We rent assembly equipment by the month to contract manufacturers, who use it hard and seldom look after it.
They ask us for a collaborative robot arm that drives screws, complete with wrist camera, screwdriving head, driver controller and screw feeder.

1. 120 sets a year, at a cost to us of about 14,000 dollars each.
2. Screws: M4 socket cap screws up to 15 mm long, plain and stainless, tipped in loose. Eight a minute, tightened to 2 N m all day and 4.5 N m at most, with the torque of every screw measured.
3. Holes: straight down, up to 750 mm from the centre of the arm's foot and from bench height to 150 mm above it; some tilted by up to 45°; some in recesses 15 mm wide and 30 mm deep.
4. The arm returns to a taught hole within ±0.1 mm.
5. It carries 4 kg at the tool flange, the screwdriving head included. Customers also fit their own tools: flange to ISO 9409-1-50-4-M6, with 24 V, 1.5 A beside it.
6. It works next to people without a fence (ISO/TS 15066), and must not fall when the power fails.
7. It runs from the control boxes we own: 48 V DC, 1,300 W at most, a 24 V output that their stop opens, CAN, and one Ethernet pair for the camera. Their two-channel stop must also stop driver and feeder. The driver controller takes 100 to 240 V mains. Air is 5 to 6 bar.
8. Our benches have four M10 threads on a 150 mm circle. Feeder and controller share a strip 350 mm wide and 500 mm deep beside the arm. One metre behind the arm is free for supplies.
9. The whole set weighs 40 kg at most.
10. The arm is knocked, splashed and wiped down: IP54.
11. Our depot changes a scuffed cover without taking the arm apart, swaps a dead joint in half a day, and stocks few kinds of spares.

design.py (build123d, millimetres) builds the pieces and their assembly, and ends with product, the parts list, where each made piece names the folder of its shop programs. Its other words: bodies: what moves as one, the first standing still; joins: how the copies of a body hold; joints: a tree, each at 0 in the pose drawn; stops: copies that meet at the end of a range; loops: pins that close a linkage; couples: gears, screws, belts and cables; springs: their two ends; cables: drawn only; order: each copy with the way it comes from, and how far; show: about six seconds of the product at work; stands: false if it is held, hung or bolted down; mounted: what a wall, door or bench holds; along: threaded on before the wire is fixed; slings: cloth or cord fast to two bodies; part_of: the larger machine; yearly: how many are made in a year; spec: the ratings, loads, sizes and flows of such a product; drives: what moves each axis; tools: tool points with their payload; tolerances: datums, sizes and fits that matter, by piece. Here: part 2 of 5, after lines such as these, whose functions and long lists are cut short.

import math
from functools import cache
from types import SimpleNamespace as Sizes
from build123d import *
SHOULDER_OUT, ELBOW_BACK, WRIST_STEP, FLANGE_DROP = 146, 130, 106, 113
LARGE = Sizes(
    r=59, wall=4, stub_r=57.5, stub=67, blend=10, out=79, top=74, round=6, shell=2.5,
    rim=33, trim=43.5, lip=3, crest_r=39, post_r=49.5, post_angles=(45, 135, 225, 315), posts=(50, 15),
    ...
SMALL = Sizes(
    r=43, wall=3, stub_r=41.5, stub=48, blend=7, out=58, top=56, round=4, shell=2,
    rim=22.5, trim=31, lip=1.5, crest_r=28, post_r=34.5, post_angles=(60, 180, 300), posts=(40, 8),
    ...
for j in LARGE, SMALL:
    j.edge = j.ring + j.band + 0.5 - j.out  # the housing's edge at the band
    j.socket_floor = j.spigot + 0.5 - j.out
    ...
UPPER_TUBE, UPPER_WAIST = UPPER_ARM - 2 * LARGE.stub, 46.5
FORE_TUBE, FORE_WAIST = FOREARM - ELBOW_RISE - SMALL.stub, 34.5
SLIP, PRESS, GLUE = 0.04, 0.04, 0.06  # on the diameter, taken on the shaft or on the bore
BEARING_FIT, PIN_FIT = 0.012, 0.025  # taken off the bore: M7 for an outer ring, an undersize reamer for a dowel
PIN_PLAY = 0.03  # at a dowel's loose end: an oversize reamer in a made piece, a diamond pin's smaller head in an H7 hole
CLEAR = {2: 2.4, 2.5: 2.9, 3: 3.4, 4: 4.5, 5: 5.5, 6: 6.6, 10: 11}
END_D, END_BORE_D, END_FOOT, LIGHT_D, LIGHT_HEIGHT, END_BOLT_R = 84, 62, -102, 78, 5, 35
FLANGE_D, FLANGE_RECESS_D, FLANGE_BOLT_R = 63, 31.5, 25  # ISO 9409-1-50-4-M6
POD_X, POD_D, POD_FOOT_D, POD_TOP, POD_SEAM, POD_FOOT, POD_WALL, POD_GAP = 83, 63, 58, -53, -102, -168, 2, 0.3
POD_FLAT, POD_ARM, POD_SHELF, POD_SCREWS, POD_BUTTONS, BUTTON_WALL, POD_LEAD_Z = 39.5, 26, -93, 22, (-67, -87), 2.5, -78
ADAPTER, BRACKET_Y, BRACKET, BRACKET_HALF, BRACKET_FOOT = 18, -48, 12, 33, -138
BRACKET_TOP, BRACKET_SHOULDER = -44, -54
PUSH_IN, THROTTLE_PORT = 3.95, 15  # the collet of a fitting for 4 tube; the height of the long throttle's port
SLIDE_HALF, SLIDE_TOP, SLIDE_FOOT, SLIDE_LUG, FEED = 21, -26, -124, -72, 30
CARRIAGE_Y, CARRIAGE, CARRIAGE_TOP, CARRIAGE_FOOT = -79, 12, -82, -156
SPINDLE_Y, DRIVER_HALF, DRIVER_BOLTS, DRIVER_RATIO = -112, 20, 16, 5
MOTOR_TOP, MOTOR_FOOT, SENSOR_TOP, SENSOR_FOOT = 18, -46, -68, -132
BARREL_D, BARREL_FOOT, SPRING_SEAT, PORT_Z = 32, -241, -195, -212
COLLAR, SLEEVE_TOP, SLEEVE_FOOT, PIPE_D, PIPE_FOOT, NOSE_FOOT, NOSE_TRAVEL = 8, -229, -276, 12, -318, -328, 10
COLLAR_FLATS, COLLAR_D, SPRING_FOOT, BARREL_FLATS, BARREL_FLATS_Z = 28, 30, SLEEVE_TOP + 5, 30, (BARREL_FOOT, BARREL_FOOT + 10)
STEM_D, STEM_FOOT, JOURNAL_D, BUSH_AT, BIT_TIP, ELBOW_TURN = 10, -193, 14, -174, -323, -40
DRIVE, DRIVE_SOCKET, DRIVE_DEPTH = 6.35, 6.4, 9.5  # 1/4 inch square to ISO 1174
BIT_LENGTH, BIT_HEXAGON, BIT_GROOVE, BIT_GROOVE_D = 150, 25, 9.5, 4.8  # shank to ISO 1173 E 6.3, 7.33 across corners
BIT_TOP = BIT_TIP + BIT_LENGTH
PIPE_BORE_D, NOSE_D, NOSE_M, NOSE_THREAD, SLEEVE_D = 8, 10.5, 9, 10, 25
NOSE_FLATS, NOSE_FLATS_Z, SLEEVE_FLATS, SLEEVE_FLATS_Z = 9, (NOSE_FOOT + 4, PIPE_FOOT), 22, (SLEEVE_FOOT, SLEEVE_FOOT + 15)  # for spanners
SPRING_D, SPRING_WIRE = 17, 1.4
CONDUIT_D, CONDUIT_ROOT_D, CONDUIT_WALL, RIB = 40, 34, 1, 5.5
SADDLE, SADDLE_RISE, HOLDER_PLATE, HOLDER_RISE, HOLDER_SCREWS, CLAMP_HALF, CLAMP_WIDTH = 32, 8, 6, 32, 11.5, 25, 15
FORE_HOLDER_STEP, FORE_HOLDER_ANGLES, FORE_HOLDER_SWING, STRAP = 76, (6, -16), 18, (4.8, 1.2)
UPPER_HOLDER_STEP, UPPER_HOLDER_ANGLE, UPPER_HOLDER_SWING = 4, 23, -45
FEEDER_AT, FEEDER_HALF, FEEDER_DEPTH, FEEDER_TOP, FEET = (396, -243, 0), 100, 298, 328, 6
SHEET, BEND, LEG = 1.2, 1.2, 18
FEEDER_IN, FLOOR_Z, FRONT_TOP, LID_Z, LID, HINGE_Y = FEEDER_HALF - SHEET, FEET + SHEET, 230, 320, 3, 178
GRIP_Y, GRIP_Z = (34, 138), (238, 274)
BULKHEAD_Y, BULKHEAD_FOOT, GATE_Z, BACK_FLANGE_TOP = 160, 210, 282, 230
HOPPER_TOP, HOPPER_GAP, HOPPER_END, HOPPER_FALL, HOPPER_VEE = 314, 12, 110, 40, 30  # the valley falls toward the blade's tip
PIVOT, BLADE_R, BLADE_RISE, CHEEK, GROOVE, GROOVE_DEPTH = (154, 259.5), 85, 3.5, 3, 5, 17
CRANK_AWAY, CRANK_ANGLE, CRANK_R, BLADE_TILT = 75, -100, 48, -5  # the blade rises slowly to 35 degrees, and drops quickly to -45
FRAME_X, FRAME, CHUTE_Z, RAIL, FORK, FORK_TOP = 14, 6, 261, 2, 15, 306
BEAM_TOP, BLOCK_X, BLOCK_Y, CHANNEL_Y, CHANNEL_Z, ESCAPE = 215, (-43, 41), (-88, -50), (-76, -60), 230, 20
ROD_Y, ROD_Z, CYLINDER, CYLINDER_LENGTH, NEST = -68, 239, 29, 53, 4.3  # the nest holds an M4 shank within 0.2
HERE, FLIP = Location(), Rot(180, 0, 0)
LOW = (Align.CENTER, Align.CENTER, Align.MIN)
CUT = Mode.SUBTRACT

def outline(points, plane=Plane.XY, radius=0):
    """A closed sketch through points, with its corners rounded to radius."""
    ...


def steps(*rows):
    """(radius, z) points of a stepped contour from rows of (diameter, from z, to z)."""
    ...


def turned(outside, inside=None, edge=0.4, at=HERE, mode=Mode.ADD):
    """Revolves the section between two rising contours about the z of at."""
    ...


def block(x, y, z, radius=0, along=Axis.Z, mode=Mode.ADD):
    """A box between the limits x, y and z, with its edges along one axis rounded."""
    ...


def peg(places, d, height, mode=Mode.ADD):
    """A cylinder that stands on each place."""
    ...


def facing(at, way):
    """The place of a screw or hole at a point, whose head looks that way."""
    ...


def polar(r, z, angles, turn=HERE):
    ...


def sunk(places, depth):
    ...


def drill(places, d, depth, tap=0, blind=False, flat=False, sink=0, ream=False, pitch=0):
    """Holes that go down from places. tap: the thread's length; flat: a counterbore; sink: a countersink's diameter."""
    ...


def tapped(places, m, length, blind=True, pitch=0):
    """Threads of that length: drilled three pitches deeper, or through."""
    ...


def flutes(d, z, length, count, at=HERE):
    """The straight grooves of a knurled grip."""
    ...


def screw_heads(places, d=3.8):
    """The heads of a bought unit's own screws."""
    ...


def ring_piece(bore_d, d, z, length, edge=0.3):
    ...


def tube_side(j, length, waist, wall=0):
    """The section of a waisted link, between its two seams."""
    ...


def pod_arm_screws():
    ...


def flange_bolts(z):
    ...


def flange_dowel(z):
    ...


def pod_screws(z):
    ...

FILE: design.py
def camera_screws(z):
    return [Pos(POD_X + x, y, z) * FLIP for x, y in ((-10, -9), (10, 9))]


def make_pod_arm():
    """The angle that carries the camera"""
    with BuildPart() as part:
        block((POD_FLAT + 9, POD_X + POD_SCREWS + 4), (-POD_ARM / 2, POD_ARM / 2), (POD_SHELF, POD_SHELF + 4))
        fold((POD_FLAT + 9, 0, POD_SHELF), (-1, 0, 0), (0, 0, 1), POD_ARM, 21, 90, 4, 5)
        drill(pod_arm_screws(), CLEAR[4], 4)
        drill([facing((POD_FLAT, 0, POD_LEAD_Z), (-1, 0, 0))], 9, 4)
        drill(pod_screws(POD_SHELF), CLEAR[3], 4)
        tapped(camera_screws(POD_SHELF), 2.5, 4, blind=False)
        drill([Pos(POD_X, 0, POD_SHELF) * FLIP], 8, 4)
    return part.part


def make_lead_grommet():
    """Lines the leads' hole through the arm and the module's wall, with a lip behind it"""
    wall = POD_FLAT + 4.5 - END_BORE_D / 2
    with BuildPart() as part:
        turned([(4.3, -wall - 2), (5.1, -wall), *steps((9, -wall, 0), (11, 0, 1.2))], steps((7.8, -wall - 2, 1.2)), 0)
    return part.part


def pod_dome(wall=0):
    with BuildPart() as body:
        peg([Pos(POD_X, 0, POD_SEAM)], POD_D - 2 * wall, POD_TOP - POD_SEAM - wall)
        fillet(body.edges().sort_by(Axis.Z)[-1], 26 - wall)
    return body.part


def pod_buttons():
    return [facing((POD_X - 5, -POD_D / 2 - 1, z), (0, -1, 0)) for z in POD_BUTTONS]


def make_pod_cover():
    """Dome and neck, with a pad for the two teaching buttons. The neck follows the end module and its flat all round, with room for the liquid gasket."""
    with BuildPart() as part:
        add(pod_dome())
        block((30, POD_X), (-20, 20), (POD_SHELF - 3.5, -SMALL.out - 1), 7, Axis.X)
        with BuildSketch(Plane.XZ.offset(10)):
            with Locations((POD_X - 5, sum(POD_BUTTONS) / 2)):
                SlotCenterToCenter(POD_BUTTONS[0] - POD_BUTTONS[1], 19, rotation=90)
        extrude(amount=POD_D / 2 - 9)
        add(pod_dome(POD_WALL), mode=CUT)
        block((30, POD_X), (-POD_ARM / 2 - 0.3, POD_ARM / 2 + 0.3), (POD_SHELF - 0.3, -62), mode=CUT)
        with BuildPart(mode=CUT):
            peg([Pos(0, 0, POD_SEAM)], END_D + 2 * POD_GAP, -POD_SEAM)
            block((POD_FLAT + POD_GAP, END_D), (-END_D, END_D), (POD_SEAM, 0), mode=CUT)
        with BuildPart():
            peg([p * FLIP for p in pod_screws(POD_SHELF + 4)], 7, 40)
            add(pod_dome(POD_WALL / 2), mode=Mode.INTERSECT)
        peg([p * FLIP for p in pod_screws(POD_SHELF + 4)], 2.3, 12, CUT)
        peg([p * FLIP for p in pod_buttons()], 8.3, BUTTON_WALL, CUT)
        peg([p * FLIP for p in sunk(pod_buttons(), BUTTON_WALL)], 11, 15, CUT)
    return part.part


def make_pod_hood():
    with BuildPart() as part:
        foot, r = POD_FOOT, POD_FOOT_D / 2
        turned([(r - 2, foot), (r, foot + 2), (POD_D / 2, POD_SEAM - 0.4), *steps((POD_D - 2 * POD_WALL - 0.5, POD_SEAM - 0.4, POD_SEAM + 3))],
               [*steps((32, foot, foot + 1.5), (35, foot + 1.5, foot + 3)), (r - POD_WALL, foot + 3), (POD_D / 2 - POD_WALL, POD_SEAM - 5),
                   *steps((POD_D - 4 * POD_WALL, POD_SEAM - 2, POD_SEAM + 3))], 0, Pos(POD_X, 0, 0))
        pillars = [p * FLIP for p in pod_screws(foot)]
        peg(pillars, 9, POD_SHELF - foot)
        peg(pillars, 6.4, POD_SHELF - foot - 3, CUT)
        peg(pillars, CLEAR[3], POD_SHELF - foot, CUT)
    return part.part


def make_camera():
    """Board camera with its lens and ring light"""
    with BuildPart() as part:
        block((POD_X - 14, POD_X + 14), (-14, 14), (POD_SHELF - 14, POD_SHELF), 2)
        turned(steps((33, POD_FOOT + 5, POD_FOOT + 10), (14, POD_FOOT + 10, POD_SHELF - 14)), at=Pos(POD_X, 0, 0))
        drill(camera_screws(POD_SHELF - 14), CLEAR[2.5], 14)
        drill(camera_screws(POD_FOOT + 5), 5, 5)
    return part.part


def make_pod_window():
    with BuildPart() as part:
        Cylinder(17.3, 1.5, align=LOW)
    return part.part


# ================================================================ screwdriving head

BRACKET_FACE, CARRIAGE_FACE, HOLDER_TOP, SPINDLE = BRACKET_Y - BRACKET, CARRIAGE_Y - CARRIAGE, SENSOR_FOOT - 3, Pos(0, SPINDLE_Y, 0)


def front_places(y, spots):
    """Places on a face that looks to -y, from (x, z)."""
    return [facing((x, y, z), (0, -1, 0)) for x, z in spots]


def grid(xs, zs):
    return [(x, z) for x in xs for z in zs]


BRACKET_BOLTS, SLIDE_BOLTS = grid((-26.5, 26.5), [-123]), grid((-7, 7), (-56, -104))
CARRIAGE_BOLTS, MOUNT_BOLTS = grid((-16, 16), (-92, -114)), grid((-28.5, 28.5), (-139, -150))
HEAD_DOWEL, DOWEL_IN = 4, 4  # two in each bolted face of the head
BRACKET_DOWELS, TABLE_DOWELS = grid((-17, 17), [-123]), grid([0], (-66, -94))
CARRIAGE_DOWELS, MOUNT_DOWELS = grid([0], (-92, -114)), grid((-22, 22), [-144.5])


def dowel_holes(places):
    drill(places, HEAD_DOWEL + PIN_PLAY, DOWEL_IN + 0.5, blind=True, ream=True)


def hole_and_slot(hole, slot):
    """An air slide's locating pair in each face: a round hole, and a slot 1 longer than wide that points at it"""
    plane = Plane(slot.position, x_dir=hole.position - slot.position, z_dir=Plane(slot).z_dir)
    with BuildSketch(plane) as sketch:
        SlotOverall(HEAD_DOWEL + 1, HEAD_DOWEL)
    extrude(sketch.sketch, DOWEL_IN + 0.5, dir=plane.z_dir, mode=CUT)
    peg([hole], HEAD_DOWEL, DOWEL_IN + 0.5, CUT)


def slide_screws():
    return [facing((x, BRACKET_Y - 5, z), (0, 1, 0)) for x, z in SLIDE_BOLTS]


def make_adapter():
    foot = -FLANGE_DROP - ADAPTER
    with BuildPart() as part:
        half = [(BRACKET_HALF, BRACKET_Y), (41, -17), (41, 17), (17, 41)]
        with BuildSketch(Plane.XY.offset(foot)) as plan:
            add(outline(half + [(-x, y) for x, y in half[::-1]]))
            fillet([v for v in plan.vertices() if v.Y > BRACKET_Y + 1], 14)
        extrude(amount=ADAPTER)
        peg([Pos(0, 0, -FLANGE_DROP)], FLANGE_RECESS_D - SLIP, 3)
        drill([Pos(0, 0, foot) * FLIP], 20, ADAPTER + 3)
        drill(flange_bolts(foot), CLEAR[6], ADAPTER)
        drill(flange_bolts(foot), 11, 7, flat=True)
        drill(flange_dowel(-FLANGE_DROP), 6 - PIN_FIT, 7, blind=True, ream=True)
        tapped(front_places(BRACKET_Y, BRACKET_BOLTS), 5, 12)
        dowel_holes(front_places(BRACKET_Y, BRACKET_DOWELS))
    return part.part


def make_bracket():
    with BuildPart() as part:
        side = [(-BRACKET_HALF, BRACKET_FOOT), (BRACKET_HALF, BRACKET_FOOT), (BRACKET_HALF, BRACKET_TOP), (-18, BRACKET_TOP), (-18, BRACKET_SHOULDER),
            (-BRACKET_HALF, BRACKET_SHOULDER)]
        extrude(outline(side, Plane.XZ.offset(-BRACKET_Y), 3), BRACKET, dir=(0, -1, 0))
        drill(front_places(BRACKET_FACE, BRACKET_BOLTS), CLEAR[5], BRACKET)
        drill(front_places(BRACKET_FACE, BRACKET_BOLTS), 9.5, 5, flat=True)
        drill(sunk(slide_screws(), -5), CLEAR[4], BRACKET)
        drill(sunk(slide_screws(), -5), 8, 5, flat=True)
        drill(front_places(BRACKET_FACE, BRACKET_DOWELS + TABLE_DOWELS), HEAD_DOWEL - PIN_FIT, BRACKET, ream=True)
    return part.part


def make_slide_body():
    """Air slide table: the body, with cylinder and stroke adjuster, travels on the fixed table."""
    back = BRACKET_FACE - 1
    with BuildPart() as part:
        block((-SLIDE_HALF, SLIDE_HALF), (back, CARRIAGE_Y), (SLIDE_FOOT, SLIDE_TOP), 3)
        block((-12, 12), (back - 7, back), (SLIDE_FOOT, SLIDE_TOP), mode=CUT)
        block((-13.5, 13.5), (back - 6, back - 3), (SLIDE_FOOT, SLIDE_TOP), mode=CUT)
        block((-5, 5), (back - 14, back - 7), (SLIDE_LUG - 10, SLIDE_LUG + FEED), mode=CUT)
        for x in -SLIDE_HALF, SLIDE_HALF:
            block((x - 1.5, x + 1.5), (back - 7, back - 11), (SLIDE_FOOT, SLIDE_TOP - 8), mode=CUT)
        turned(steps((8, SLIDE_TOP, 17), (13, 17, 30)), at=Pos(3, CARRIAGE_Y + 5, 0), edge=1)
        flutes(13, 17, 13, 16, Pos(3, CARRIAGE_Y + 5, 0))
        peg([p * FLIP for p in front_places(CARRIAGE_Y, CARRIAGE_BOLTS)], 4, 8, CUT)
        hole_and_slot(*[p * FLIP for p in front_places(CARRIAGE_Y, CARRIAGE_DOWELS)])
        peg([p * FLIP for p in slide_ports()], 5, 5, CUT)
    return part.part


def slide_ports():
    return [Pos(-16.5, CARRIAGE_Y + 6, SLIDE_TOP) * Rot(0, 0, -10), Pos(16.5, CARRIAGE_Y + 6, SLIDE_TOP) * Rot(0, 0, 180)]


def make_slide_table():
    back = BRACKET_FACE - 1
    with BuildPart() as part:
        block((-11.95, 11.95), (BRACKET_FACE, back - 6.95), (SLIDE_FOOT, BRACKET_TOP))
        block((-13.45, 13.45), (back - 5.95, back - 3.05), (SLIDE_FOOT, BRACKET_TOP))
        block((-4.95, 4.95), (back - 13.9, back - 6), (SLIDE_LUG - 10, SLIDE_LUG))
        peg([p * Pos(0, 0, -7) * FLIP for p in slide_screws()], 4, 6.5, CUT)
        hole_and_slot(*front_places(BRACKET_FACE, TABLE_DOWELS))
    return part.part


STEM_ELBOW = slide_ports()[0] * Pos(-24, 0, THROTTLE_PORT)
EXHAUST = STEM_ELBOW * Pos(0, 0, -23) * Rot(0, 0, 55)


def make_stem_elbow():
    """Its stem plugs into the throttle; its own port looks down."""
    with BuildPart() as part:
        turned(steps((10.5, -16, -5), (9.5, -5, 4.5)), edge=2)
        turned(steps((8, 0, 9.5), (4, 9.5, 15.5)), at=facing((0, 0, 0), (1, 0, 0)))
        peg([Pos(0, 0, -16)], PUSH_IN, 6, CUT)
    return part.part


EXHAUST_FEED, EXHAUST_VENT = facing((0, -10, -6), (0, -1, 0)), facing((0, -6, -14), (0, -1, 0))


def make_exhaust_valve():
    """Quick exhaust valve on a plug-in stem, fed from the side."""
    with BuildPart() as part:
        turned(steps((11, -18, -2), (9, -2, 0), (4, 0, 12.5)), edge=1)
        turned(steps((7, -10, 0)), at=EXHAUST_FEED, edge=1)
        peg([EXHAUST_VENT * FLIP], 6, 4)
        peg([EXHAUST_FEED * FLIP], PUSH_IN, 5, CUT)
        peg([EXHAUST_VENT * FLIP], 3, 4.5, CUT)
    return part.part


def make_silencer():
    with BuildPart() as part:
        turned([*steps((3, -3, 0), (7, 0, 2)), (3.2, 2), (2.9, 6.5), (1.8, 7.5)], edge=0)
    return part.part


@cache
def make_air_valve(height, port):
    """Push-in speed controller on an M5 stud: a stem with a side port."""
    with BuildPart() as part:
        turned(steps((5, -4, 0), (9, 0, 2.5), (10.5, 2.5, height - 8), (6, height - 8, height - 5), (8, height - 5, height)))
        turned(steps((9, 0, 11), (10, 11, 14)), at=facing((0, 0, port), (-1, 0, 0)))
        peg([facing((-14, 0, port), (1, 0, 0))], PUSH_IN, 6, CUT)
    return part.part


def make_air_elbow():
    """Push-in elbow, M5 to a 6 tube."""
    with BuildPart() as part:
        turned(steps((5, -4, 0), (10, 0, 5), (9, 5, 16)), edge=1)
        turned(steps((10, 0, 14), (11.5, 14, 17)), at=facing((0, 0, 11), (1, 0, 0)))
        peg([Pos(0, 0, -4)], 2.5, 15, CUT)
        peg([facing((0, 0, 11), (1, 0, 0))], 3, 8, CUT)
        peg([facing((8, 0, 11), (1, 0, 0))], 6.1, 9, CUT)
    return part.part


def make_carriage():
    with BuildPart() as part:
        block((-BRACKET_HALF, BRACKET_HALF), (CARRIAGE_Y, CARRIAGE_FACE), (CARRIAGE_FOOT, CARRIAGE_TOP), 2, Axis.Y)
        drill(front_places(CARRIAGE_FACE, CARRIAGE_BOLTS), CLEAR[4], CARRIAGE)
        drill(front_places(CARRIAGE_FACE, CARRIAGE_BOLTS), 8, 5, flat=True)
        tapped(front_places(CARRIAGE_FACE, MOUNT_BOLTS), 4, CARRIAGE, blind=False)
        drill(front_places(CARRIAGE_FACE, CARRIAGE_DOWELS + MOUNT_DOWELS), HEAD_DOWEL - PIN_FIT, CARRIAGE, ream=True)
    return part.part


def driver_bolts(z):
    return [Pos(x, y, z) * FLIP for x, y in grid((-DRIVER_BOLTS, DRIVER_BOLTS), (-DRIVER_BOLTS, DRIVER_BOLTS))]


def motor_bolts(z):
    return [Pos(s * DRIVER_BOLTS, s * DRIVER_BOLTS, z) for s in (-1, 1)]


def make_driver_mount():
    """Clamps the barrel's flange, which stands 0.1 proud of it, against the transducer."""
    back, side = CARRIAGE_FACE - SPINDLE_Y, DRIVER_HALF + 1
    with BuildPart() as part:
        half = [(BRACKET_HALF, back), (BRACKET_HALF, back - 12), (side, back - 12), (side, -side)]
        with BuildSketch(Plane.XY.offset(CARRIAGE_FOOT)) as plan:
            add(outline(half + [(-x, y) for x, y in half[::-1]]))
            fillet([v for v in plan.vertices() if abs(v.X) < BRACKET_HALF - 1], 4)
        extrude(amount=SENSOR_FOOT - 0.1 - CARRIAGE_FOOT)
        peg([Pos(0, 0, CARRIAGE_FOOT)], BARREL_D, 30, CUT)
        peg([Pos(0, 0, SENSOR_FOOT - 4)], BARREL_D + 4.4, 4, CUT)
        drill(driver_bolts(CARRIAGE_FOOT), CLEAR[3], SENSOR_FOOT - CARRIAGE_FOOT)
        drill([facing((x, back, z), (0, 1, 0)) for x, z in MOUNT_BOLTS], CLEAR[4], 12)
        dowel_holes(back_places(MOUNT_DOWELS, back))
    return part.part


def make_transducer_case():
    with BuildPart() as part:
        block((-DRIVER_HALF, DRIVER_HALF), (-34, DRIVER_HALF), (SENSOR_FOOT, SENSOR_TOP), 3)
        for side in -1, 1:  # the amplifier's cover, with its seam and screws, and the lugs of the foot
            x = side * DRIVER_HALF
            block((x, x - side * 0.4), (-20.5, -20), (SENSOR_FOOT, SENSOR_TOP), mode=CUT)
            screw_heads(side_places(x, grid([-25], (SENSOR_TOP - 12, SENSOR_FOOT + 12))))
            block((x, x + side * 7), (-6, DRIVER_HALF - 3), (SENSOR_FOOT, SENSOR_FOOT + 3), 1)
            for y in -1.5, 12.5:
                turned(steps((5.5, 3, 6)), [(0, 3), (0, 4.5), *steps((2.6, 4.5, 6))], at=Pos(x + side * 3.8, y, SENSOR_FOOT))
        peg([Pos(0, 0, SENSOR_FOOT - 2)], 20 - SLIP, 2)
        peg([Pos(0, 0, SENSOR_FOOT - 2)], 12.1, 70, CUT)
        peg([p * FLIP for p in driver_bolts(SENSOR_FOOT)], 3, 9, CUT)
        peg([p * FLIP for p in motor_bolts(SENSOR_TOP)], 4, 11, CUT)
        peg([transducer_socket() * FLIP], 8, 6, CUT)
    return part.part


def transducer_socket():
    return Pos(-11, -27.5, SENSOR_TOP)


def make_transducer_plug():
    with BuildPart() as part:
        turned(steps((8, -5, 0), (12, 0, 9), (10.5, 9, 13), (12, 13, 30), (8.5, 30, 36)))
        flutes(12, 0, 9, 14)
        flutes(12, 15, 12, 14)
    return part.part


def square(flats, z, mode=Mode.ADD):
    """A square drive with eased corners, or its sharp socket."""
    block((-flats / 2, flats / 2), (-flats / 2, flats / 2), z, 0 if mode == CUT else 0.8, mode=mode)


def hexagon(flats, z, length, mode=Mode.ADD):
    with BuildSketch(Plane.XY.offset(z)) as section:
        RegularPolygon(flats / 2, 6, major_radius=False)
    extrude(section.sketch, length, mode=mode)


def make_transducer_shaft():
    """A square socket takes the reducer, and a square drives the bit holder."""
    with BuildPart() as part:
        turned(steps((12, HOLDER_TOP, SENSOR_TOP - 1)))
        square(DRIVE, (HOLDER_TOP - 9, HOLDER_TOP))
        square(DRIVE_SOCKET, (SENSOR_TOP - 11, SENSOR_TOP), CUT)
    return part.part


def make_reducer_case():
    with BuildPart() as part:
        block((-DRIVER_HALF, DRIVER_HALF), (-DRIVER_HALF, DRIVER_HALF), (SENSOR_TOP, MOTOR_FOOT), 3)
        peg([Pos(0, 0, SENSOR_TOP)], 28.1, MOTOR_FOOT - SENSOR_TOP, CUT)
        drill(motor_bolts(MOTOR_FOOT), CLEAR[4], MOTOR_FOOT - SENSOR_TOP)
    return part.part


def make_reducer_carrier():
    with BuildPart() as part:
        turned(steps((28, SENSOR_TOP + 0.5, MOTOR_FOOT - 2.5)), [(0, SENSOR_TOP + 0.5), (0, SENSOR_TOP + 5), *steps((12.1, SENSOR_TOP + 5, MOTOR_FOOT - 2.5))])
        square(DRIVE, (SENSOR_TOP - 10, SENSOR_TOP + 1))
    return part.part


def make_reducer_sun():
    """Bonded to the motor's shaft, and keyed by its flat."""
    with BuildPart() as part:
        add(ring_piece(8 + GLUE, 12, SENSOR_TOP + 6, 13))
        block((3.53, 4.2), (-2.2, 2.2), (SENSOR_TOP + 6.3, SENSOR_TOP + 18.7))
    return part.part


def make_driver_motor():
    """40 mm servo motor with its encoder cap and plug housings."""
    with BuildPart() as part:
        block((-DRIVER_HALF, DRIVER_HALF), (-DRIVER_HALF, DRIVER_HALF), (MOTOR_FOOT, MOTOR_TOP), 2)
        peg(motor_bolts(MOTOR_FOOT + 5), 11, 70, CUT)
        block((-21, 21), (-12, 12), (-10, -6), 1)
        block((-4, 18), (-33, -DRIVER_HALF), (-2, MOTOR_TOP - 2), 3, Axis.Y)
        block((-2, 18), (-31, -DRIVER_HALF), (-30, -14), 3, Axis.Y)
        screw_heads(front_places(-33, [(-0.5, 1.5), (14.5, MOTOR_TOP - 5.5)]) + front_places(-31, [(1.5, -26.5), (14.5, -17.5)]), 3)
        for z, x in grid((MOTOR_FOOT + 7, -2), (-DRIVER_HALF, DRIVER_HALF)):  # the seams of flange and encoder cap
            block((x - 0.4, x + 0.4), (-DRIVER_HALF, DRIVER_HALF), (z, z + 0.5), mode=CUT)
        peg([Pos(0, 0, MOTOR_FOOT - 2)], 28, 2)
        drill(motor_bolts(MOTOR_FOOT + 5), CLEAR[4], 5)
        peg([Pos(0, 0, MOTOR_FOOT - 2)], 8.06, 50, CUT)
    return part.part


def make_driver_motor_shaft():
    with BuildPart() as part:
        turned(steps((8, SENSOR_TOP + 6, MOTOR_FOOT + 47.95)))
        block((3.5, 5), (-4, 4), (SENSOR_TOP + 6, MOTOR_FOOT - 2.5), mode=CUT)
    return part.part


def vacuum_port():
    return Plane((0, 1 - BARREL_D / 2, PORT_Z), x_dir=(0, 0, 1), z_dir=(0, -1, 0)).location


VACUUM_ELBOW = vacuum_port() * Rot(0, 0, ELBOW_TURN)


def bit_screw(y):
    return facing((0, y, BIT_TOP - BIT_GROOVE), (0, 1, 0))


def make_barrel():
    with BuildPart() as part:
        turned(steps((BARREL_D - SLIP, BARREL_FOOT, SENSOR_FOOT - 4), (BARREL_D + 4, SENSOR_FOOT - 4, SENSOR_FOOT)),
               steps((20, BARREL_FOOT, BARREL_FOOT + 15), (19, BARREL_FOOT + 15, SPRING_SEAT), (STEM_D + 1, SPRING_SEAT, SPRING_SEAT + 4),
                   (14, SPRING_SEAT + 4, SPRING_SEAT + 7), (JOURNAL_D + 2, SPRING_SEAT + 7, BUSH_AT), (JOURNAL_D + 4, BUSH_AT, BUSH_AT + 10),
                   (20, BUSH_AT + 10, SENSOR_FOOT)))
        spanner_flats(BARREL_FLATS, BARREL_FLATS_Z)
        tapped([vacuum_port()], 5, 7, blind=False)
        drill(sunk([vacuum_port()], -1), 11, 1, flat=True)
        drill([bit_screw(BARREL_D / 2)], 5, BARREL_D / 2 - JOURNAL_D / 2)  # for the key that frees the bit
    return part.part


def make_collar():
    """The lock nut, M20 x 1, that fixes how far the nose stands past the bit."""
    with BuildPart() as part:
        hexagon(COLLAR_FLATS, BARREL_FOOT - COLLAR, COLLAR)
        turned(steps((COLLAR_D, BARREL_FOOT - COLLAR, BARREL_FOOT)), steps((20, BARREL_FOOT - COLLAR, BARREL_FOOT)), mode=Mode.INTERSECT)
    return part.part


def spanner_flats(across, z):
    for side in -1, 1:
        block((-across, across), (side * across / 2, side * across), z, mode=CUT)


def make_sleeve():
    """Guides the vacuum pipe; M20 x 1 into the barrel."""
    neck = BARREL_FOOT - COLLAR - 2.5
    with BuildPart() as part:
        turned([(8, SLEEVE_FOOT), (9, SLEEVE_FOOT + 4), (SLEEVE_D / 2, SLEEVE_FOOT + 5), (SLEEVE_D / 2, neck), *steps((18.4, neck, neck + 2.5), (20, neck + 2.5, SLEEVE_TOP))],
            steps((PIPE_D, SLEEVE_FOOT, SLEEVE_TOP)))
        spanner_flats(SLEEVE_FLATS, SLEEVE_FLATS_Z)
    return part.part

def make_vacuum_pipe():
    """With the nose off, the bit's hexagon passes through it."""
    top = SPRING_SEAT - NOSE_TRAVEL
    with BuildPart() as part:
        turned(steps((PIPE_D - 0.06, PIPE_FOOT, SLEEVE_TOP), (17.5, SLEEVE_TOP, SPRING_FOOT), (12.5, SPRING_FOOT, top)),
            steps((NOSE_M, PIPE_FOOT, PIPE_FOOT + NOSE_THREAD + 2), (PIPE_BORE_D, PIPE_FOOT + NOSE_THREAD + 2, top)), 0.3)
        drill([facing((0, -8.75, (SLEEVE_TOP + SPRING_FOOT) / 2), (0, -1, 0))], 3, 17.5)  # the vacuum enters under the spring
    return part.part


def make_nose():
    """A cone leads the head of an M4 screw into its mouth from 1 off centre; M9 x 1 into the pipe."""
    with BuildPart() as part:
        turned(steps((NOSE_D, NOSE_FOOT, PIPE_FOOT), (NOSE_M - 1.3, PIPE_FOOT, PIPE_FOOT + 2), (NOSE_M, PIPE_FOOT + 2, PIPE_FOOT + NOSE_THREAD)),
            [(4.7, NOSE_FOOT), *steps((7.3, NOSE_FOOT + 1.8, NOSE_FOOT + 4), (5, NOSE_FOOT + 4, PIPE_FOOT + NOSE_THREAD))], 0.2)
        spanner_flats(NOSE_FLATS, NOSE_FLATS_Z)
    return part.part


def make_nose_spring():
    return ring_piece(SPRING_D - 2 * SPRING_WIRE, SPRING_D, 0, SPRING_SEAT - SPRING_FOOT, 0)


def holder_screw(x):
    return facing((x, 0, HOLDER_TOP - 5), (1, 0, 0))


def make_bit_holder():
    """A square socket on the transducer, kept on by a set screw; a hexagon socket for the bit, which a second set screw locks by its groove."""
    with BuildPart() as part:
        turned(steps((STEM_D - SLIP, STEM_FOOT, SPRING_SEAT + 8), (JOURNAL_D - SLIP, SPRING_SEAT + 8, BUSH_AT + 12), (16, BUSH_AT + 12, HOLDER_TOP)))
        square(DRIVE_SOCKET, (HOLDER_TOP - DRIVE_DEPTH, HOLDER_TOP), CUT)
        hexagon(DRIVE_SOCKET, STEM_FOOT, BIT_TOP - STEM_FOOT, CUT)
        peg([Pos(0, 0, HOLDER_TOP) * FLIP], DRIVE_SOCKET, DRIVE_DEPTH + 3, CUT)
        peg([Pos(0, 0, BIT_TOP)], 5, 3, CUT)
        tapped([holder_screw(8)], 4, 6, blind=False)
        tapped([bit_screw(JOURNAL_D / 2)], 4, 4.5, blind=False)
    return part.part


def make_bit():
    shank, groove = BIT_TOP - BIT_HEXAGON, BIT_TOP - BIT_GROOVE
    with BuildPart() as part:
        hexagon(DRIVE, shank, BIT_HEXAGON)
        turned(steps((8, groove - 2.8, groove + 2.8)), [(3.7, groove - 2.8), *steps((BIT_GROOVE_D, groove - 1.6, groove + 1.6)), (3.7, groove + 2.8)], 0, mode=CUT)
        turned([(1.5, BIT_TIP + 5), *steps((4, BIT_TIP + 5.5, shank - 2)), (DRIVE / 2 - 0.1, shank)], edge=0)
        hexagon(3, BIT_TIP, 5.5)
    return part.part


# ================================================================ conduit holders

def waist_r(j, length, waist, off):
    """A link's radius at a distance from its waist."""
    half, rise = length / 2 - j.ring - j.band - 3, j.stub_r - waist
    arc = (half ** 2 + rise ** 2) / (2 * rise)
    return waist + arc - math.sqrt(arc ** 2 - off ** 2)


UPPER_SEAT = Sizes(j=LARGE, length=UPPER_TUBE, waist=UPPER_WAIST, off=UPPER_HOLDER_STEP, swing=UPPER_HOLDER_SWING, lock=-38)
FORE_SEAT = Sizes(j=SMALL, length=FORE_TUBE, waist=FORE_WAIST, off=FORE_HOLDER_STEP, swing=FORE_HOLDER_SWING, lock=55)
for seat in UPPER_SEAT, FORE_SEAT:
    seat.r = waist_r(seat.j, seat.length, seat.waist, seat.off + STRAP[0] / 2)


def strap_loop(seat, grow):
    """Round the link and over the saddle's bridge; the holder stands toward +y."""
    with BuildSketch() as loop:
        r, bridge = seat.r + grow, seat.r + 3 + grow
        lean = math.acos(r / math.hypot(SADDLE / 2 - 4 + grow, bridge))
        leave = math.atan2(bridge, SADDLE / 2 - 4 + grow) - lean
        x, y = r * math.cos(leave), r * math.sin(leave)
        with BuildLine():
            ThreePointArc((-x, y), (0, -r), (x, y))
            Polyline((x, y), (SADDLE / 2 - 4 + grow, bridge), (4 - SADDLE / 2 - grow, bridge), (-x, y))
        make_face()
    return loop.sketch


def make_strap(seat):
    with BuildPart() as part:
        extrude(strap_loop(seat, STRAP[1]), STRAP[0] / 2, both=True)
        with Locations(Rot(0, 0, seat.lock) * Pos(-seat.r - 3.5, 0, 0)):
            Box(6, 7, 7.5)
        extrude(strap_loop(seat, 0), 5, both=True, mode=CUT)
    return part.part


def holder_screws(z, swing=0):
    return polar(HOLDER_SCREWS, z, (90 + swing, 270 + swing))


def saddle_top(seat):
    return Plane((0, seat.r + SADDLE_RISE, 0), x_dir=(-1, 0, 0), z_dir=(0, 1, 0)).location


def saddle(seat):
    with BuildPart() as part:
        block((-SADDLE / 2, SADDLE / 2), (seat.r - 7, seat.r + SADDLE_RISE), (-SADDLE / 2, SADDLE / 2), 4, Axis.Y)
        revolve(Pos(0, 0, -seat.length / 2 - seat.off) * tube_side(seat.j, seat.length, seat.waist), Axis.Z, mode=CUT)
        extrude(strap_loop(seat, STRAP[1] + 0.5) - strap_loop(seat, 0), STRAP[0] / 2 + 0.4, both=True, mode=CUT)
        peg([saddle_top(seat) * p * FLIP for p in holder_screws(0, seat.swing)], 2.3, 7, CUT)
    return part.part


def make_upper_saddle():
    return saddle(UPPER_SEAT)


def make_fore_saddle():
    return saddle(FORE_SEAT)


def make_holder_plate():
    with BuildPart() as part:
        block((-SADDLE / 2, SADDLE / 2), (-SADDLE / 2, SADDLE / 2), (0, HOLDER_PLATE), 4)
        drill(holder_screws(HOLDER_PLATE, FORE_HOLDER_SWING) + holder_screws(HOLDER_PLATE, UPPER_HOLDER_SWING), CLEAR[3], HOLDER_PLATE)
    return part.part


def make_conduit_clamp():
    """Squeezes the conduit's ribs; its hinged lid is drawn in one with it"""
    foot, middle = HOLDER_PLATE, HOLDER_PLATE + HOLDER_RISE
    with BuildPart() as part:
        block((-13, 13), (-SADDLE / 2, SADDLE / 2), (foot, foot + 4), 5)
        frame = [(SADDLE / 2, foot), (CLAMP_HALF, foot + 7), (CLAMP_HALF, middle + CLAMP_HALF)]
        with BuildSketch(Plane.XZ) as face:
            add(outline(frame + [(-x, z) for x, z in frame[::-1]]))
            fillet(face.vertices().sort_by(Axis.Y)[-2:], 14)
        extrude(amount=CLAMP_WIDTH / 2, both=True)
        for x in -CLAMP_HALF, CLAMP_HALF:  # the lid's seam
            block((x - 0.6, x + 0.6), (-CLAMP_WIDTH, CLAMP_WIDTH), (middle + 6, middle + 6.6), mode=CUT)
        peg([facing((0, -CLAMP_WIDTH, middle), (0, 1, 0))], CONDUIT_D - 0.4, 2 * CLAMP_WIDTH, CUT)
        drill(holder_screws(foot + 4), CLEAR[3], 4)
    return part.part


# ================================================================ feeder

def fold(at, out, up, width, leg, angle=90, thickness=SHEET, radius=BEND):
    """A bend and its leg on a sheet's edge. at: the edge's middle on the outside face; out: away from the sheet; up: the side it folds to."""
    turn, outer = math.radians(angle), radius + thickness
    arc = lambda r, part: (r * math.sin(turn * part), outer - r * math.cos(turn * part))
    tip = lambda r: (arc(r, 1)[0] + leg * math.cos(turn), arc(r, 1)[1] + leg * math.sin(turn))
    with BuildSketch(Plane(at, x_dir=out, z_dir=Vector(out).cross(Vector(up)))) as section:
        with BuildLine():
            for r in radius, outer:
                ThreePointArc(arc(r, 0), arc(r, 0.5), arc(r, 1))
            Line(arc(radius, 0), arc(outer, 0))
            Polyline(arc(radius, 1), tip(radius), tip(outer), arc(outer, 1))
        make_face()
    extrude(section.sketch, width / 2, both=True)


def pierce(places, d, depth=SHEET):
    peg([p * Pos(0, 0, -depth) for p in places], d, depth, CUT)


def side_places(x, spots):
    """Places on a face that looks along x, away from the middle, from (y, z)."""
    return [facing((x, y, z), (math.copysign(1, x), 0, 0)) for y, z in spots]


CORNER, PILOT = SHEET + BEND, 2.3  # a bend's outside radius; the hole for a 2.9 tapping screw
SIDE_SCREWS = {"front": [(12, 38), (12, 199)], "back": [(FEEDER_DEPTH - 12, 38), (FEEDER_DEPTH - 12, 140)], "floor": [(46, 16), (FEEDER_DEPTH - 46, 16)],
               "bulkhead": [(BULKHEAD_Y - 8, 270)]}
CASE_SPOTS, HOPPER_SPOT = [s for spots in SIDE_SCREWS.values() for s in spots], (260, 275)
END_SPOTS = grid((-60, 60), [305])  # the hopper's screws in the back
FLOOR_SCREWS, BEAM_SCREWS = grid((-48, 48), [16]), grid((-41, 30), [204])
FRAME_FEET = [Pos(FRAME_X + FRAME / 2, y, FEET) * FLIP for y in (35, 135)]
VALVE_SCREWS, FEEDER_INLET, AIR_INLET = [Pos(47.5, y, FEET) * FLIP for y in (210, 240)], (-60, 50), (20, 65)
PLATE_BACK, PLATE_Z, BEAM_SEAT = SHEET + FRAME, (170, 220), -33
PLATE_SCREWS = front_places(SHEET, grid([FRAME_X + FRAME / 2], (178, 212)))
FOOT_PLACES = [Pos(x, y, FEET) for x, y in grid((-80, 80), (25, FEEDER_DEPTH - 25))]
KEY_BOARD_SCREWS, PLUG_SPOTS, GROMMET_SPOT = grid((-84, -20), (130, 66)), grid((-76, 80), [38]), (72, 212)
LID_SCREWS = [Pos(x, BULKHEAD_Y - 9, LID_Z + LID) for x in (-35, 35)]
CRANK_AT = (PIVOT[0] + CRANK_AWAY * math.cos(math.radians(CRANK_ANGLE)), PIVOT[1] + CRANK_AWAY * math.sin(math.radians(CRANK_ANGLE)))


def both_sides(name, x):
    return side_places(-x, SIDE_SCREWS[name]) + side_places(x, SIDE_SCREWS[name])


def feeder_side(side):
    x = side * FEEDER_HALF
    with BuildPart() as part:
        top, back = FEEDER_TOP - CORNER, FEEDER_DEPTH
        edge = [(0, FEET), (back, FEET), (back, top), (CORNER, top), (CORNER, FRONT_TOP + 1), (0, FRONT_TOP + 1)]
        extrude(outline(edge, Plane.YZ.offset(x)), SHEET, dir=(-side, 0, 0))
        fillet(part.edges().filter_by(Axis.X).group_by(Axis.Y)[-1].sort_by(Axis.Z)[-1], 10)
        fold((x, back / 2 - 3, top), (0, 0, 1), (-side, 0, 0), back - 16, 6)
        fold((x, CORNER, (FRONT_TOP + top) / 2 + 1), (0, -1, 0), (-side, 0, 0), top - FRONT_TOP - 6, 6)
        block((x, x - side * SHEET), GRIP_Y, GRIP_Z, 4, Axis.X, CUT)
        pierce(side_places(x, [*CASE_SPOTS, HOPPER_SPOT]), CLEAR[3])
    return part.part


def make_left_side():
    return feeder_side(-1)


def make_right_side():
    return feeder_side(1)


def cross_panel(y, inward, foot, top, name, high=0):
    """A wall across the feeder, with a flange for each side's screws."""
    block((CORNER - FEEDER_IN, FEEDER_IN - CORNER), (y, y + inward * SHEET), (foot, top))
    low, high = max(foot, FEET + LEG + 5), high or top - 3
    for side in -1, 1:
        fold((side * (FEEDER_IN - CORNER), y, (low + high) / 2), (side, 0, 0), (0, inward, 0), high - low, LEG)
    pierce(both_sides(name, FEEDER_IN), PILOT)


def make_feeder_front():
    with BuildPart() as part:
        cross_panel(0, 1, FEET, FRONT_TOP, "front")
        pierce(front_places(0, FLOOR_SCREWS), CLEAR[3])
        pierce(front_places(0, BEAM_SCREWS), CLEAR[4])
        pierce(front_places(0, PLUG_SPOTS), 22)
        pierce(front_places(0, [GROMMET_SPOT]), 16)
        pierce(front_places(0, KEY_BOARD_SCREWS), 4.2)
        pierce(front_places(0, grid((-72, 72), [16])), 2.5)
        block((-72, -58), (0, SHEET), (104, 108), 1, Axis.Y, CUT)  # for the keypad's tail
    return part.part


def back_places(spots, y=FEEDER_DEPTH):
    return [facing((x, y, z), (0, 1, 0)) for x, z in spots]


def make_feeder_back():
    with BuildPart() as part:
        cross_panel(FEEDER_DEPTH, -1, FEET, LID_Z - CORNER - 3, "back", BACK_FLANGE_TOP)
        block((-90, 90), (FEEDER_DEPTH, FEEDER_DEPTH - SHEET), (LID_Z - 10, LID_Z - CORNER))
        fold((0, FEEDER_DEPTH, LID_Z - CORNER), (0, 0, 1), (0, -1, 0), 180, 6)
        pierce(back_places(FLOOR_SCREWS + END_SPOTS), CLEAR[3])
        pierce(back_places([FEEDER_INLET, AIR_INLET]), 12.3)
    return part.part


def make_feeder_floor():
    with BuildPart() as part:
        front, back = SHEET + CORNER, FEEDER_DEPTH - SHEET - CORNER
        block((CORNER - FEEDER_IN, FEEDER_IN - CORNER), (front, back), (FEET, FLOOR_Z))
        for side, y in (-1, front), (1, back):
            fold((side * (FEEDER_IN - CORNER), FEEDER_DEPTH / 2, FEET), (side, 0, 0), (0, 0, 1), back - front - 6, LEG - 2)
            fold((0, y, FEET), (0, side, 0), (0, 0, 1), 2 * (FEEDER_IN - CORNER) - 6, LEG - 2)
        pierce(both_sides("floor", FEEDER_IN) + front_places(SHEET, FLOOR_SCREWS) + back_places(FLOOR_SCREWS, FEEDER_DEPTH - SHEET), PILOT)
        pierce(FRAME_FEET + VALVE_SCREWS, CLEAR[3])
    return part.part


def make_bulkhead():
    """The hopper's front wall, slotted for blade and crank; its top flange carries the lid."""
    wall = (BULKHEAD_Y - SHEET, BULKHEAD_Y)
    with BuildPart() as part:
        cross_panel(BULKHEAD_Y, -1, BULKHEAD_FOOT, LID_Z - CORNER, "bulkhead")
        fold((0, BULKHEAD_Y, LID_Z - CORNER), (0, 0, 1), (0, -1, 0), 180, 12)
        block((-HOPPER_GAP / 2, HOPPER_GAP / 2), wall, (BULKHEAD_FOOT, GATE_Z), mode=CUT)
        block((0, FRAME_X + 1), wall, (BULKHEAD_FOOT, CRANK_AT[1] + CRANK_R + 8), mode=CUT)
        pierce(sunk(LID_SCREWS, LID), PILOT)
    return part.part


HOPPER = Pos(0, *PIVOT) * Rot(-HOPPER_FALL, 0, 0)  # y runs down the valley, which lies BLADE_RISE over it
TIP_WALL, SPACER_TOP, SPACER_SPOTS = BLADE_R + 1, 76, grid((94, 104), [-5])


def in_hopper(y, z):
    """A point of the feeder's side view, in the hopper's frame."""
    return tuple((HOPPER.inverse() * Pos(0, y, z)).position)[1:]


def hopper_floor(x):
    """The height of the hopper's V at a distance from the blade."""
    return BLADE_RISE + (x - HOPPER_GAP / 2) * math.tan(math.radians(HOPPER_VEE))


def make_right_hopper_half():
    """A floor that slopes to the blade and toward its tip, folded down beside the blade and up along the feeder's side."""
    vee, fold_angle = math.radians(HOPPER_VEE), 90 - HOPPER_VEE
    out, normal = Vector(math.cos(vee), 0, math.sin(vee)), Vector(-math.sin(vee), 0, math.cos(vee))
    inset = CORNER * (1 - math.sin(vee))
    inner, outer = (Vector(x, 0, hopper_floor(x)) for x in (HOPPER_GAP / 2 + inset, FEEDER_IN - inset - SHEET * math.sin(vee)))
    front, corner, knee_start = in_hopper(BULKHEAD_Y + 1, PIVOT[1]), in_hopper(BULKHEAD_Y + 1, HOPPER_TOP - 2), -13
    edge = [(0, front[0] + 1), ((corner[1] - inner.Z) / math.sin(vee), corner[0]), ((outer - inner).length, knee_start), ((outer - inner).length, HOPPER_END),
        (0, HOPPER_END)]
    with BuildPart() as part:
        extrude(outline(edge, Plane(inner, x_dir=out, z_dir=normal)), SHEET, dir=-normal)
        fold(inner + (0, (20 + HOPPER_END) / 2, 0), -out, -normal, HOPPER_END - 20, 12, fold_angle)
        fold(outer - normal * SHEET + (0, (knee_start + HOPPER_END) / 2, 0), out, normal, HOPPER_END - knee_start, 2, fold_angle)
        knee, back = outer.Z + 2, FEEDER_DEPTH - 3
        wall = [(knee_start, knee), (HOPPER_END, knee), (HOPPER_END, knee + 30), in_hopper(back, HOPPER_TOP), in_hopper(BULKHEAD_Y + 26, HOPPER_TOP), (knee_start, knee + 2)]
        extrude(outline(wall, Plane.YZ.offset(FEEDER_IN)), SHEET, dir=(-1, 0, 0))
        pierce(side_places(FEEDER_IN, [in_hopper(*HOPPER_SPOT)]) + side_places(HOPPER_GAP / 2 + SHEET, SPACER_SPOTS), CLEAR[3])
    return part.part


def make_left_hopper_half():
    with BuildPart() as part:
        add(mirror(make_right_hopper_half(), Plane.YZ, mode=Mode.PRIVATE))
    return part.part


def make_hopper_end():
    """Stands in the V behind the blade's tip, and slopes up to the feeder's back."""
    fall, half, gap = math.radians(HOPPER_FALL), FEEDER_IN - SHEET - 0.4, HOPPER_GAP / 2 + 0.2
    top = (FEEDER_DEPTH - SHEET - CORNER * (1 - math.cos(fall)) - PIVOT[0] - (TIP_WALL + SHEET) * math.cos(fall)) / math.sin(fall)
    side = [(gap, SPACER_TOP + 1), (gap, hopper_floor(gap) + 0.3), (half, hopper_floor(half) + 0.3), (half, top)]
    with BuildPart() as part:
        extrude(outline(side + [(-x, z) for x, z in side[::-1]], Plane.XZ.offset(-TIP_WALL)), SHEET, dir=(0, 1, 0))
        fold((0, TIP_WALL + SHEET, top), (0, 0, 1), (0, -1, 0), 2 * half, LEG, HOPPER_FALL)
        pierce([HOPPER.inverse() * p * Pos(0, 0, 0.1) for p in back_places(END_SPOTS, FEEDER_DEPTH - SHEET)], CLEAR[3], SHEET + 0.2)
    return part.part


def make_hopper_spacer():
    """Closes the slot behind the blade, and follows its tip upward, so that no screw wedges there."""
    with BuildPart() as part:
        edge = [(TIP_WALL - 4, -10), (HOPPER_END, -10), (HOPPER_END, 2), (TIP_WALL + 1, SPACER_TOP), (TIP_WALL - 20, 45)]
        extrude(outline(edge, Plane.YZ), HOPPER_GAP / 2, both=True)
        peg([facing((-HOPPER_GAP, 0, 0), (1, 0, 0))], 2 * TIP_WALL, 2 * HOPPER_GAP, CUT)
        drill(side_places(HOPPER_GAP / 2, SPACER_SPOTS), CLEAR[3], HOPPER_GAP)
    return part.part


BLADE_PINS, BLADE_HALF, STUB_D = [(28, -23), (72, -23), (22, -70)], GROOVE / 2 + CHEEK, 4
ARM_ANGLE = CRANK_ANGLE - BLADE_TILT


def aim(r, angle):
    return r * math.cos(math.radians(angle)), r * math.sin(math.radians(angle))


def make_blade_cheek():
    """x runs along its top edge, which ends in a nose round the pivot: the gap to the chute is the same at every angle."""
    tip, arm = (math.sqrt(BLADE_R ** 2 - BLADE_RISE ** 2), BLADE_RISE), (aim(CRANK_AWAY, ARM_ANGLE), aim(CRANK_AWAY + CRANK_R + 0.3, ARM_ANGLE))
    with BuildPart() as part:
        with BuildSketch():
            with BuildLine():
                Polyline(aim(BLADE_R, ARM_ANGLE), aim(CRANK_AWAY - CRANK_R, ARM_ANGLE), (-BLADE_RISE, 0))
                RadiusArc((-BLADE_RISE, 0), (0, BLADE_RISE), BLADE_RISE)
                Line((0, BLADE_RISE), tip)
                RadiusArc(tip, aim(BLADE_R, ARM_ANGLE), BLADE_R)
            make_face()
            SlotCenterPoint(*arm, 6.2 + 2 * CHEEK)
            SlotCenterPoint(*arm, 6.2, mode=CUT)
        extrude(amount=CHEEK)
        drill([Pos(0, 0, CHEEK)], STUB_D + 0.03, CHEEK, ream=True)
        drill([Pos(*p, CHEEK) for p in BLADE_PINS], 4 - PIN_FIT, CHEEK, ream=True)
    return part.part


def make_blade_core():
    """Lower than the cheeks, and clear of the pivot: the groove between them takes the screws' shanks right through to the chute."""
    top = BLADE_RISE - GROOVE_DEPTH
    with BuildPart() as part:
        with BuildSketch():
            Circle(BLADE_R)
            add(outline([(14, top), (BLADE_R, top), (BLADE_R, -BLADE_R), (4, -BLADE_R), (4, top - 10)]), mode=Mode.INTERSECT)
        extrude(amount=GROOVE)
        drill([Pos(*p, GROOVE) for p in BLADE_PINS], 4 - PIN_FIT, GROOVE, ream=True)
    return part.part


def across(x, y, z, angle=0):
    """A frame whose z runs along the feeder's x."""
    return Plane((x, y, z), x_dir=(0, 1, 0), z_dir=(1, 0, 0)).location * Rot(0, 0, angle)


FORK_SPOTS = grid([BULKHEAD_Y - SHEET - 0.2 - FORK / 2], (GATE_Z + 6, FORK_TOP - 6))


def make_pivot_fork():
    """Carries the blade on two stub pins, which leave its groove free; its legs keep a rejected screw on the blade."""
    back, gap, foot = BULKHEAD_Y - SHEET - 0.2, BLADE_HALF + 0.25, PIVOT[1] - 7
    with BuildPart() as part:
        block((-FRAME_X, FRAME_X), (back - FORK, back), (foot, FORK_TOP), 1, Axis.Y)
        block((-gap, gap), (back - FORK, back), (foot - 5, GATE_Z + 1), 3, Axis.Y, CUT)
        drill(side_places(FRAME_X, [PIVOT]) + side_places(-FRAME_X, [PIVOT]), STUB_D - PIN_FIT, FRAME_X - gap, ream=True)
        tapped(side_places(FRAME_X, FORK_SPOTS), 4, 10)
    return part.part


GEARMOTOR_SCREWS = [across(FRAME_X, *CRANK_AT) * p for p in polar(15.5, 0, (90, 270), FLIP)]
VIBRATOR_SCREWS, GUARD_SPOTS, RAIL_SPOTS = grid((20, 42), [205]), grid((30, 110), [273]), grid((18, 44), [238])


def make_feeder_frame():
    """Carries blade, drive and chute; its front edge takes the beam's plate, and its post the lid"""
    low, high = PLATE_Z[0] - 4, PLATE_Z[1] + 4
    with BuildPart() as part:
        edge = [(15, FLOOR_Z), (BULKHEAD_Y - 2, FLOOR_Z), (BULKHEAD_Y - 2, FORK_TOP), (140, FORK_TOP), (120, GATE_Z), (40, GATE_Z), (32, LID_Z), (15, LID_Z), (15, high + 12),
            (PLATE_BACK, high), (PLATE_BACK, low), (15, low - 12)]
        extrude(outline(edge, Plane.YZ.offset(FRAME_X), 3), FRAME, dir=(1, 0, 0))
        block((FRAME_X, FRAME_X + FRAME), (40, 130), (35, 150), 10, Axis.X, CUT)
        face = FRAME_X + FRAME
        tapped(sunk(PLATE_SCREWS, FRAME), 3, 7)
        drill(side_places(face, [CRANK_AT]), 12.2, FRAME)
        drill(GEARMOTOR_SCREWS, CLEAR[3], FRAME, sink=6.72)
        drill(side_places(face, VIBRATOR_SCREWS + FORK_SPOTS), CLEAR[4], FRAME)
        tapped(side_places(face, GUARD_SPOTS), 3, FRAME, blind=False)
        tapped(sunk(FRAME_FEET, SHEET), 3, 10)
    return part.part


def make_beam_plate():
    """Backs the front sheet, and leads the load of the escapement into the frame"""
    with BuildPart() as part:
        block((-50, 39), (SHEET, PLATE_BACK), PLATE_Z, 4, Axis.Y)
        drill(PLATE_SCREWS, CLEAR[3], FRAME, sink=6.72)
        tapped(front_places(SHEET, BEAM_SCREWS), 4, FRAME, blind=False)
    return part.part


def make_gearmotor():
    """37 mm gear motor; its face lies on z = 0."""
    with BuildPart() as part:
        turned(steps((12, -4, 0), (37, 0, 26), (33, 26, 58)))
        peg([Pos(0, 0, -4)], 6.05, 24, CUT)
        peg(polar(15.5, 0, (90, 270)), 3, 6, CUT)
    return part.part


def make_gearmotor_shaft():
    with BuildPart() as part:
        turned(steps((6, -FRAME - 6.5, 19.95)))
        block((-4, -2.5), (-3, 3), (-FRAME - 8, -FRAME), mode=CUT)
    return part.part


def crank_screw():
    return facing((-6.5, 0, 3), (-1, 0, 0))


def make_crank():
    with BuildPart() as part:
        with BuildSketch():
            SlotCenterPoint((CRANK_R / 2, 0), (0, 0), 13)
        extrude(amount=6)
        drill([Pos(0, 0, 6)], 6, 6, ream=True)
        drill([Pos(CRANK_R, 0, 6)], 6 - PIN_FIT, 6, ream=True)
        tapped([crank_screw()], 3, 5, blind=False)
    return part.part


def make_vibrator():
    """Linear vibrator: the chute's rails are screwed to its fin."""
    with BuildPart() as part:
        block((-16, FRAME_X), (10, 50), (190, 228), 2)
        block((-GROOVE / 2, GROOVE / 2), (12, 50), (228, CHUTE_Z - GROOVE_DEPTH))
        peg([p * FLIP for p in side_places(FRAME_X, VIBRATOR_SCREWS)], 4, 8, CUT)
        drill(side_places(GROOVE / 2, RAIL_SPOTS), CLEAR[3], GROOVE)
    return part.part


def make_chute_rail():
    """The screws hang by their heads between two of these; the tail reaches up to the blade's nose."""
    nose, tail = BLOCK_Y[1] + 0.5, PIVOT[0] - BLADE_RISE - 0.5
    with BuildPart() as part:
        edge = [(nose, CHUTE_Z - 18), (0, CHUTE_Z - 18), (10, 231), (52, 231), (64, CHUTE_Z - 15), (tail - 24, CHUTE_Z - 15), (tail - 0.5, CHUTE_Z - 0.6),
            (tail, CHUTE_Z), (nose, CHUTE_Z)]
        extrude(outline(edge, Plane.YZ), RAIL, dir=(1, 0, 0))
        pierce(side_places(RAIL, RAIL_SPOTS), CLEAR[3], RAIL)
    return part.part


def make_head_guard():
    """Stands just over the screws' heads. Its tail is the gate at the blade's nose: a screw that lies wrongly stops on the blade, and slides back as that sinks."""
    y, z = PIVOT
    with BuildPart() as part:
        extrude(outline([(-58, CHUTE_Z + 5), (y - 6, CHUTE_Z + 5), (y - 1.5, z + 8.8), (y - 1.5, GATE_Z - 2), (-48, GATE_Z - 2)], Plane.YZ, 1), RAIL, dir=(1, 0, 0))
        pierce(side_places(RAIL, GUARD_SPOTS), CLEAR[3], RAIL)
    return part.part


BLOCK_SCREWS = [Pos(x, -56, BEAM_TOP - 12) * FLIP for x in (-22, 12)]
COVER_SCREWS = [Pos(x, -82, CHUTE_Z + RAIL) for x in (-34, 0)]
CYLINDER_SCREWS = [facing((BLOCK_X[0] - CYLINDER_LENGTH, ROD_Y + s, ROD_Z + s), (-1, 0, 0)) for s in (-10, 10)]
SENSOR_SCREWS = front_places(BLOCK_Y[0] - 6, grid((24, 36), [248]))


AMPLIFIER_Z = 191
AMPLIFIER_SCREW, BEAM_PLUG = side_places(40, [(-53, AMPLIFIER_Z)]), front_places(-62, [(-47, 180)])


def make_amplifier():
    """The fibre sensor's amplifier, between the beam's legs."""
    with BuildPart() as part:
        block((-28, 20), (-60, -46), (AMPLIFIER_Z - 7, AMPLIFIER_Z + 7), 2, Axis.X)
        block((-28, 20), (-60, -59), (AMPLIFIER_Z - 2.5, AMPLIFIER_Z - 1), mode=CUT)
        peg([p * FLIP for p in sunk(AMPLIFIER_SCREW, 20)], 3, 7, CUT)
    return part.part


def make_feeder_beam():
    with BuildPart() as part:
        edge = [(-52, 175), (-30, 175), (-30, BEAM_TOP - 12), (20, BEAM_TOP - 12), (20, 175), (40, 175), (40, BEAM_TOP), (-52, BEAM_TOP)]
        extrude(outline(edge, Plane.XZ), 62, dir=(0, -1, 0))
        drill(back_places(BEAM_SCREWS, 0), CLEAR[4], -BEAM_SEAT)
        drill(front_places(-62, BEAM_SCREWS), 8, 62 + BEAM_SEAT, flat=True)
        drill(AMPLIFIER_SCREW, CLEAR[3], 20)
        tapped(BEAM_PLUG, 3, 8)
        drill([p * Pos(0, 0, -12) * FLIP for p in BLOCK_SCREWS], CLEAR[4], 12)
    return part.part


def make_escapement_block():
    with BuildPart() as part:
        block(BLOCK_X, BLOCK_Y, (BEAM_TOP, CHUTE_Z), 3)
        block((-35, BLOCK_X[1] + 5), CHANNEL_Y, (CHANNEL_Z, CHUTE_Z), 4, mode=CUT)  # the slide's channel, open at its far end
        block((-GROOVE / 2, GROOVE / 2), (CHANNEL_Y[1], BLOCK_Y[1]), (CHUTE_Z - 16, CHUTE_Z), mode=CUT)
        tapped(sunk(BLOCK_SCREWS, 12), 4, 9)
        tapped(sunk(COVER_SCREWS, RAIL), 3, 7)
        tapped(sunk(CYLINDER_SCREWS, CYLINDER_LENGTH), 3, 8)
        tapped(sunk(SENSOR_SCREWS, 6), 2, 6)
        drill([facing((BLOCK_X[0], ROD_Y, ROD_Z), (-1, 0, 0))], 9, 8)
    return part.part


NEST_Y = CHANNEL_Y[1] - NEST / 2


def make_escapement_slide():
    """Its notch takes one screw from the chute and carries it aside, under the nose; the channel's wall closes the notch on the way."""
    face = CHANNEL_Y[1] - 0.1
    with BuildPart() as part:
        block((-32, ESCAPE + 7), (CHANNEL_Y[0] + 0.1, face), (CHANNEL_Z, CHUTE_Z - 0.1), 4.5)
        with BuildSketch(Plane.XY.offset(CHUTE_Z - 16)):
            with Locations((0, NEST_Y + 3)):
                SlotCenterToCenter(6, NEST, rotation=90)
            add(outline([(-NEST / 2 - 0.6, face), (0, face - NEST / 2 - 0.6), (NEST / 2 + 0.6, face)]))
        extrude(amount=16, mode=CUT)
        tapped([facing((-32, ROD_Y, ROD_Z), (-1, 0, 0))], 4, 9)
    return part.part


def make_escapement_cover():
    """Holds the slide down and shuts its channel. Only the way of the screws' heads and the nose's hole are open, and the slide always lies under both."""
    z = (CHUTE_Z, CHUTE_Z + RAIL)
    with BuildPart() as part:
        block(BLOCK_X, BLOCK_Y, z, 3)
        block((-4, 4), (NEST_Y - 4, BLOCK_Y[1] + 5), z, 3, mode=CUT)
        block((0, ESCAPE), (NEST_Y - 4, NEST_Y + 4), z, mode=CUT)
        pierce([Pos(ESCAPE, NEST_Y, z[1])], NOSE_D + 2, RAIL)
        pierce(COVER_SCREWS, CLEAR[3], RAIL)
    return part.part


CYLINDER_PORTS = [Pos(BLOCK_X[0] - x, ROD_Y, ROD_Z - CYLINDER / 2) * FLIP * Rot(0, 0, 20) for x in (CYLINDER_LENGTH - 9, 13)]


def make_cylinder_body():
    """Compact air cylinder, bore 16."""
    left, half = BLOCK_X[0] - CYLINDER_LENGTH, CYLINDER / 2
    along = facing((left, ROD_Y, ROD_Z), (1, 0, 0))
    with BuildPart() as part:
        block((left, BLOCK_X[0]), (ROD_Y - half, ROD_Y + half), (ROD_Z - half, ROD_Z + half), 2, Axis.X)
        for y, z in (-half, 4), (half, -4), (-4, half):
            block((left, BLOCK_X[0]), (ROD_Y + y - 1.5, ROD_Y + y + 1.5), (ROD_Z + z - 1.5, ROD_Z + z + 1.5), mode=CUT)
        turned(steps((16, 8, 16 + ESCAPE), (8.05, 16 + ESCAPE, CYLINDER_LENGTH)), edge=0, at=along, mode=CUT)
        drill(CYLINDER_SCREWS, CLEAR[3], CYLINDER_LENGTH)
        peg([p * FLIP for p in CYLINDER_PORTS], 5, 5, CUT)
    return part.part


def make_cylinder_rod():
    reach = CYLINDER_LENGTH - BLOCK_X[0] - 32
    with BuildPart() as part:
        turned(steps((15.95, 8, 16), (8, 16, reach), (4, reach, reach + 7)), at=facing((BLOCK_X[0] - CYLINDER_LENGTH, ROD_Y, ROD_Z), (1, 0, 0)))
    return part.part


def make_screw_sensor():
    """Looks over the cover at the head of the screw that waits for the nose."""
    with BuildPart() as part:
        block((ESCAPE - 5, 44), (BLOCK_Y[0] - 6, BLOCK_Y[0]), (243, 253), 1, Axis.Y)
        block((ESCAPE - 4, ESCAPE + 4), (BLOCK_Y[0] - 6, BLOCK_Y[0]), (253, 268))
        drill(SENSOR_SCREWS, CLEAR[2], 6)
    return part.part


LID_HALF = FEEDER_HALF - 9.5


def make_front_lid():
    with BuildPart() as part:
        top = LID_Z + LID
        block((-LID_HALF, LID_HALF), (2 * LID, HINGE_Y - 0.5), (LID_Z, top))
        fold((0, 2 * LID, top), (0, -1, 0), (0, 0, -1), 2 * LID_HALF, 49, 90, LID, LID)
        block((-26, 30), (-1, LID + 1), (250, 287), 8, Axis.Y, CUT)
        pierce(LID_SCREWS, CLEAR[3], LID)
    return part.part
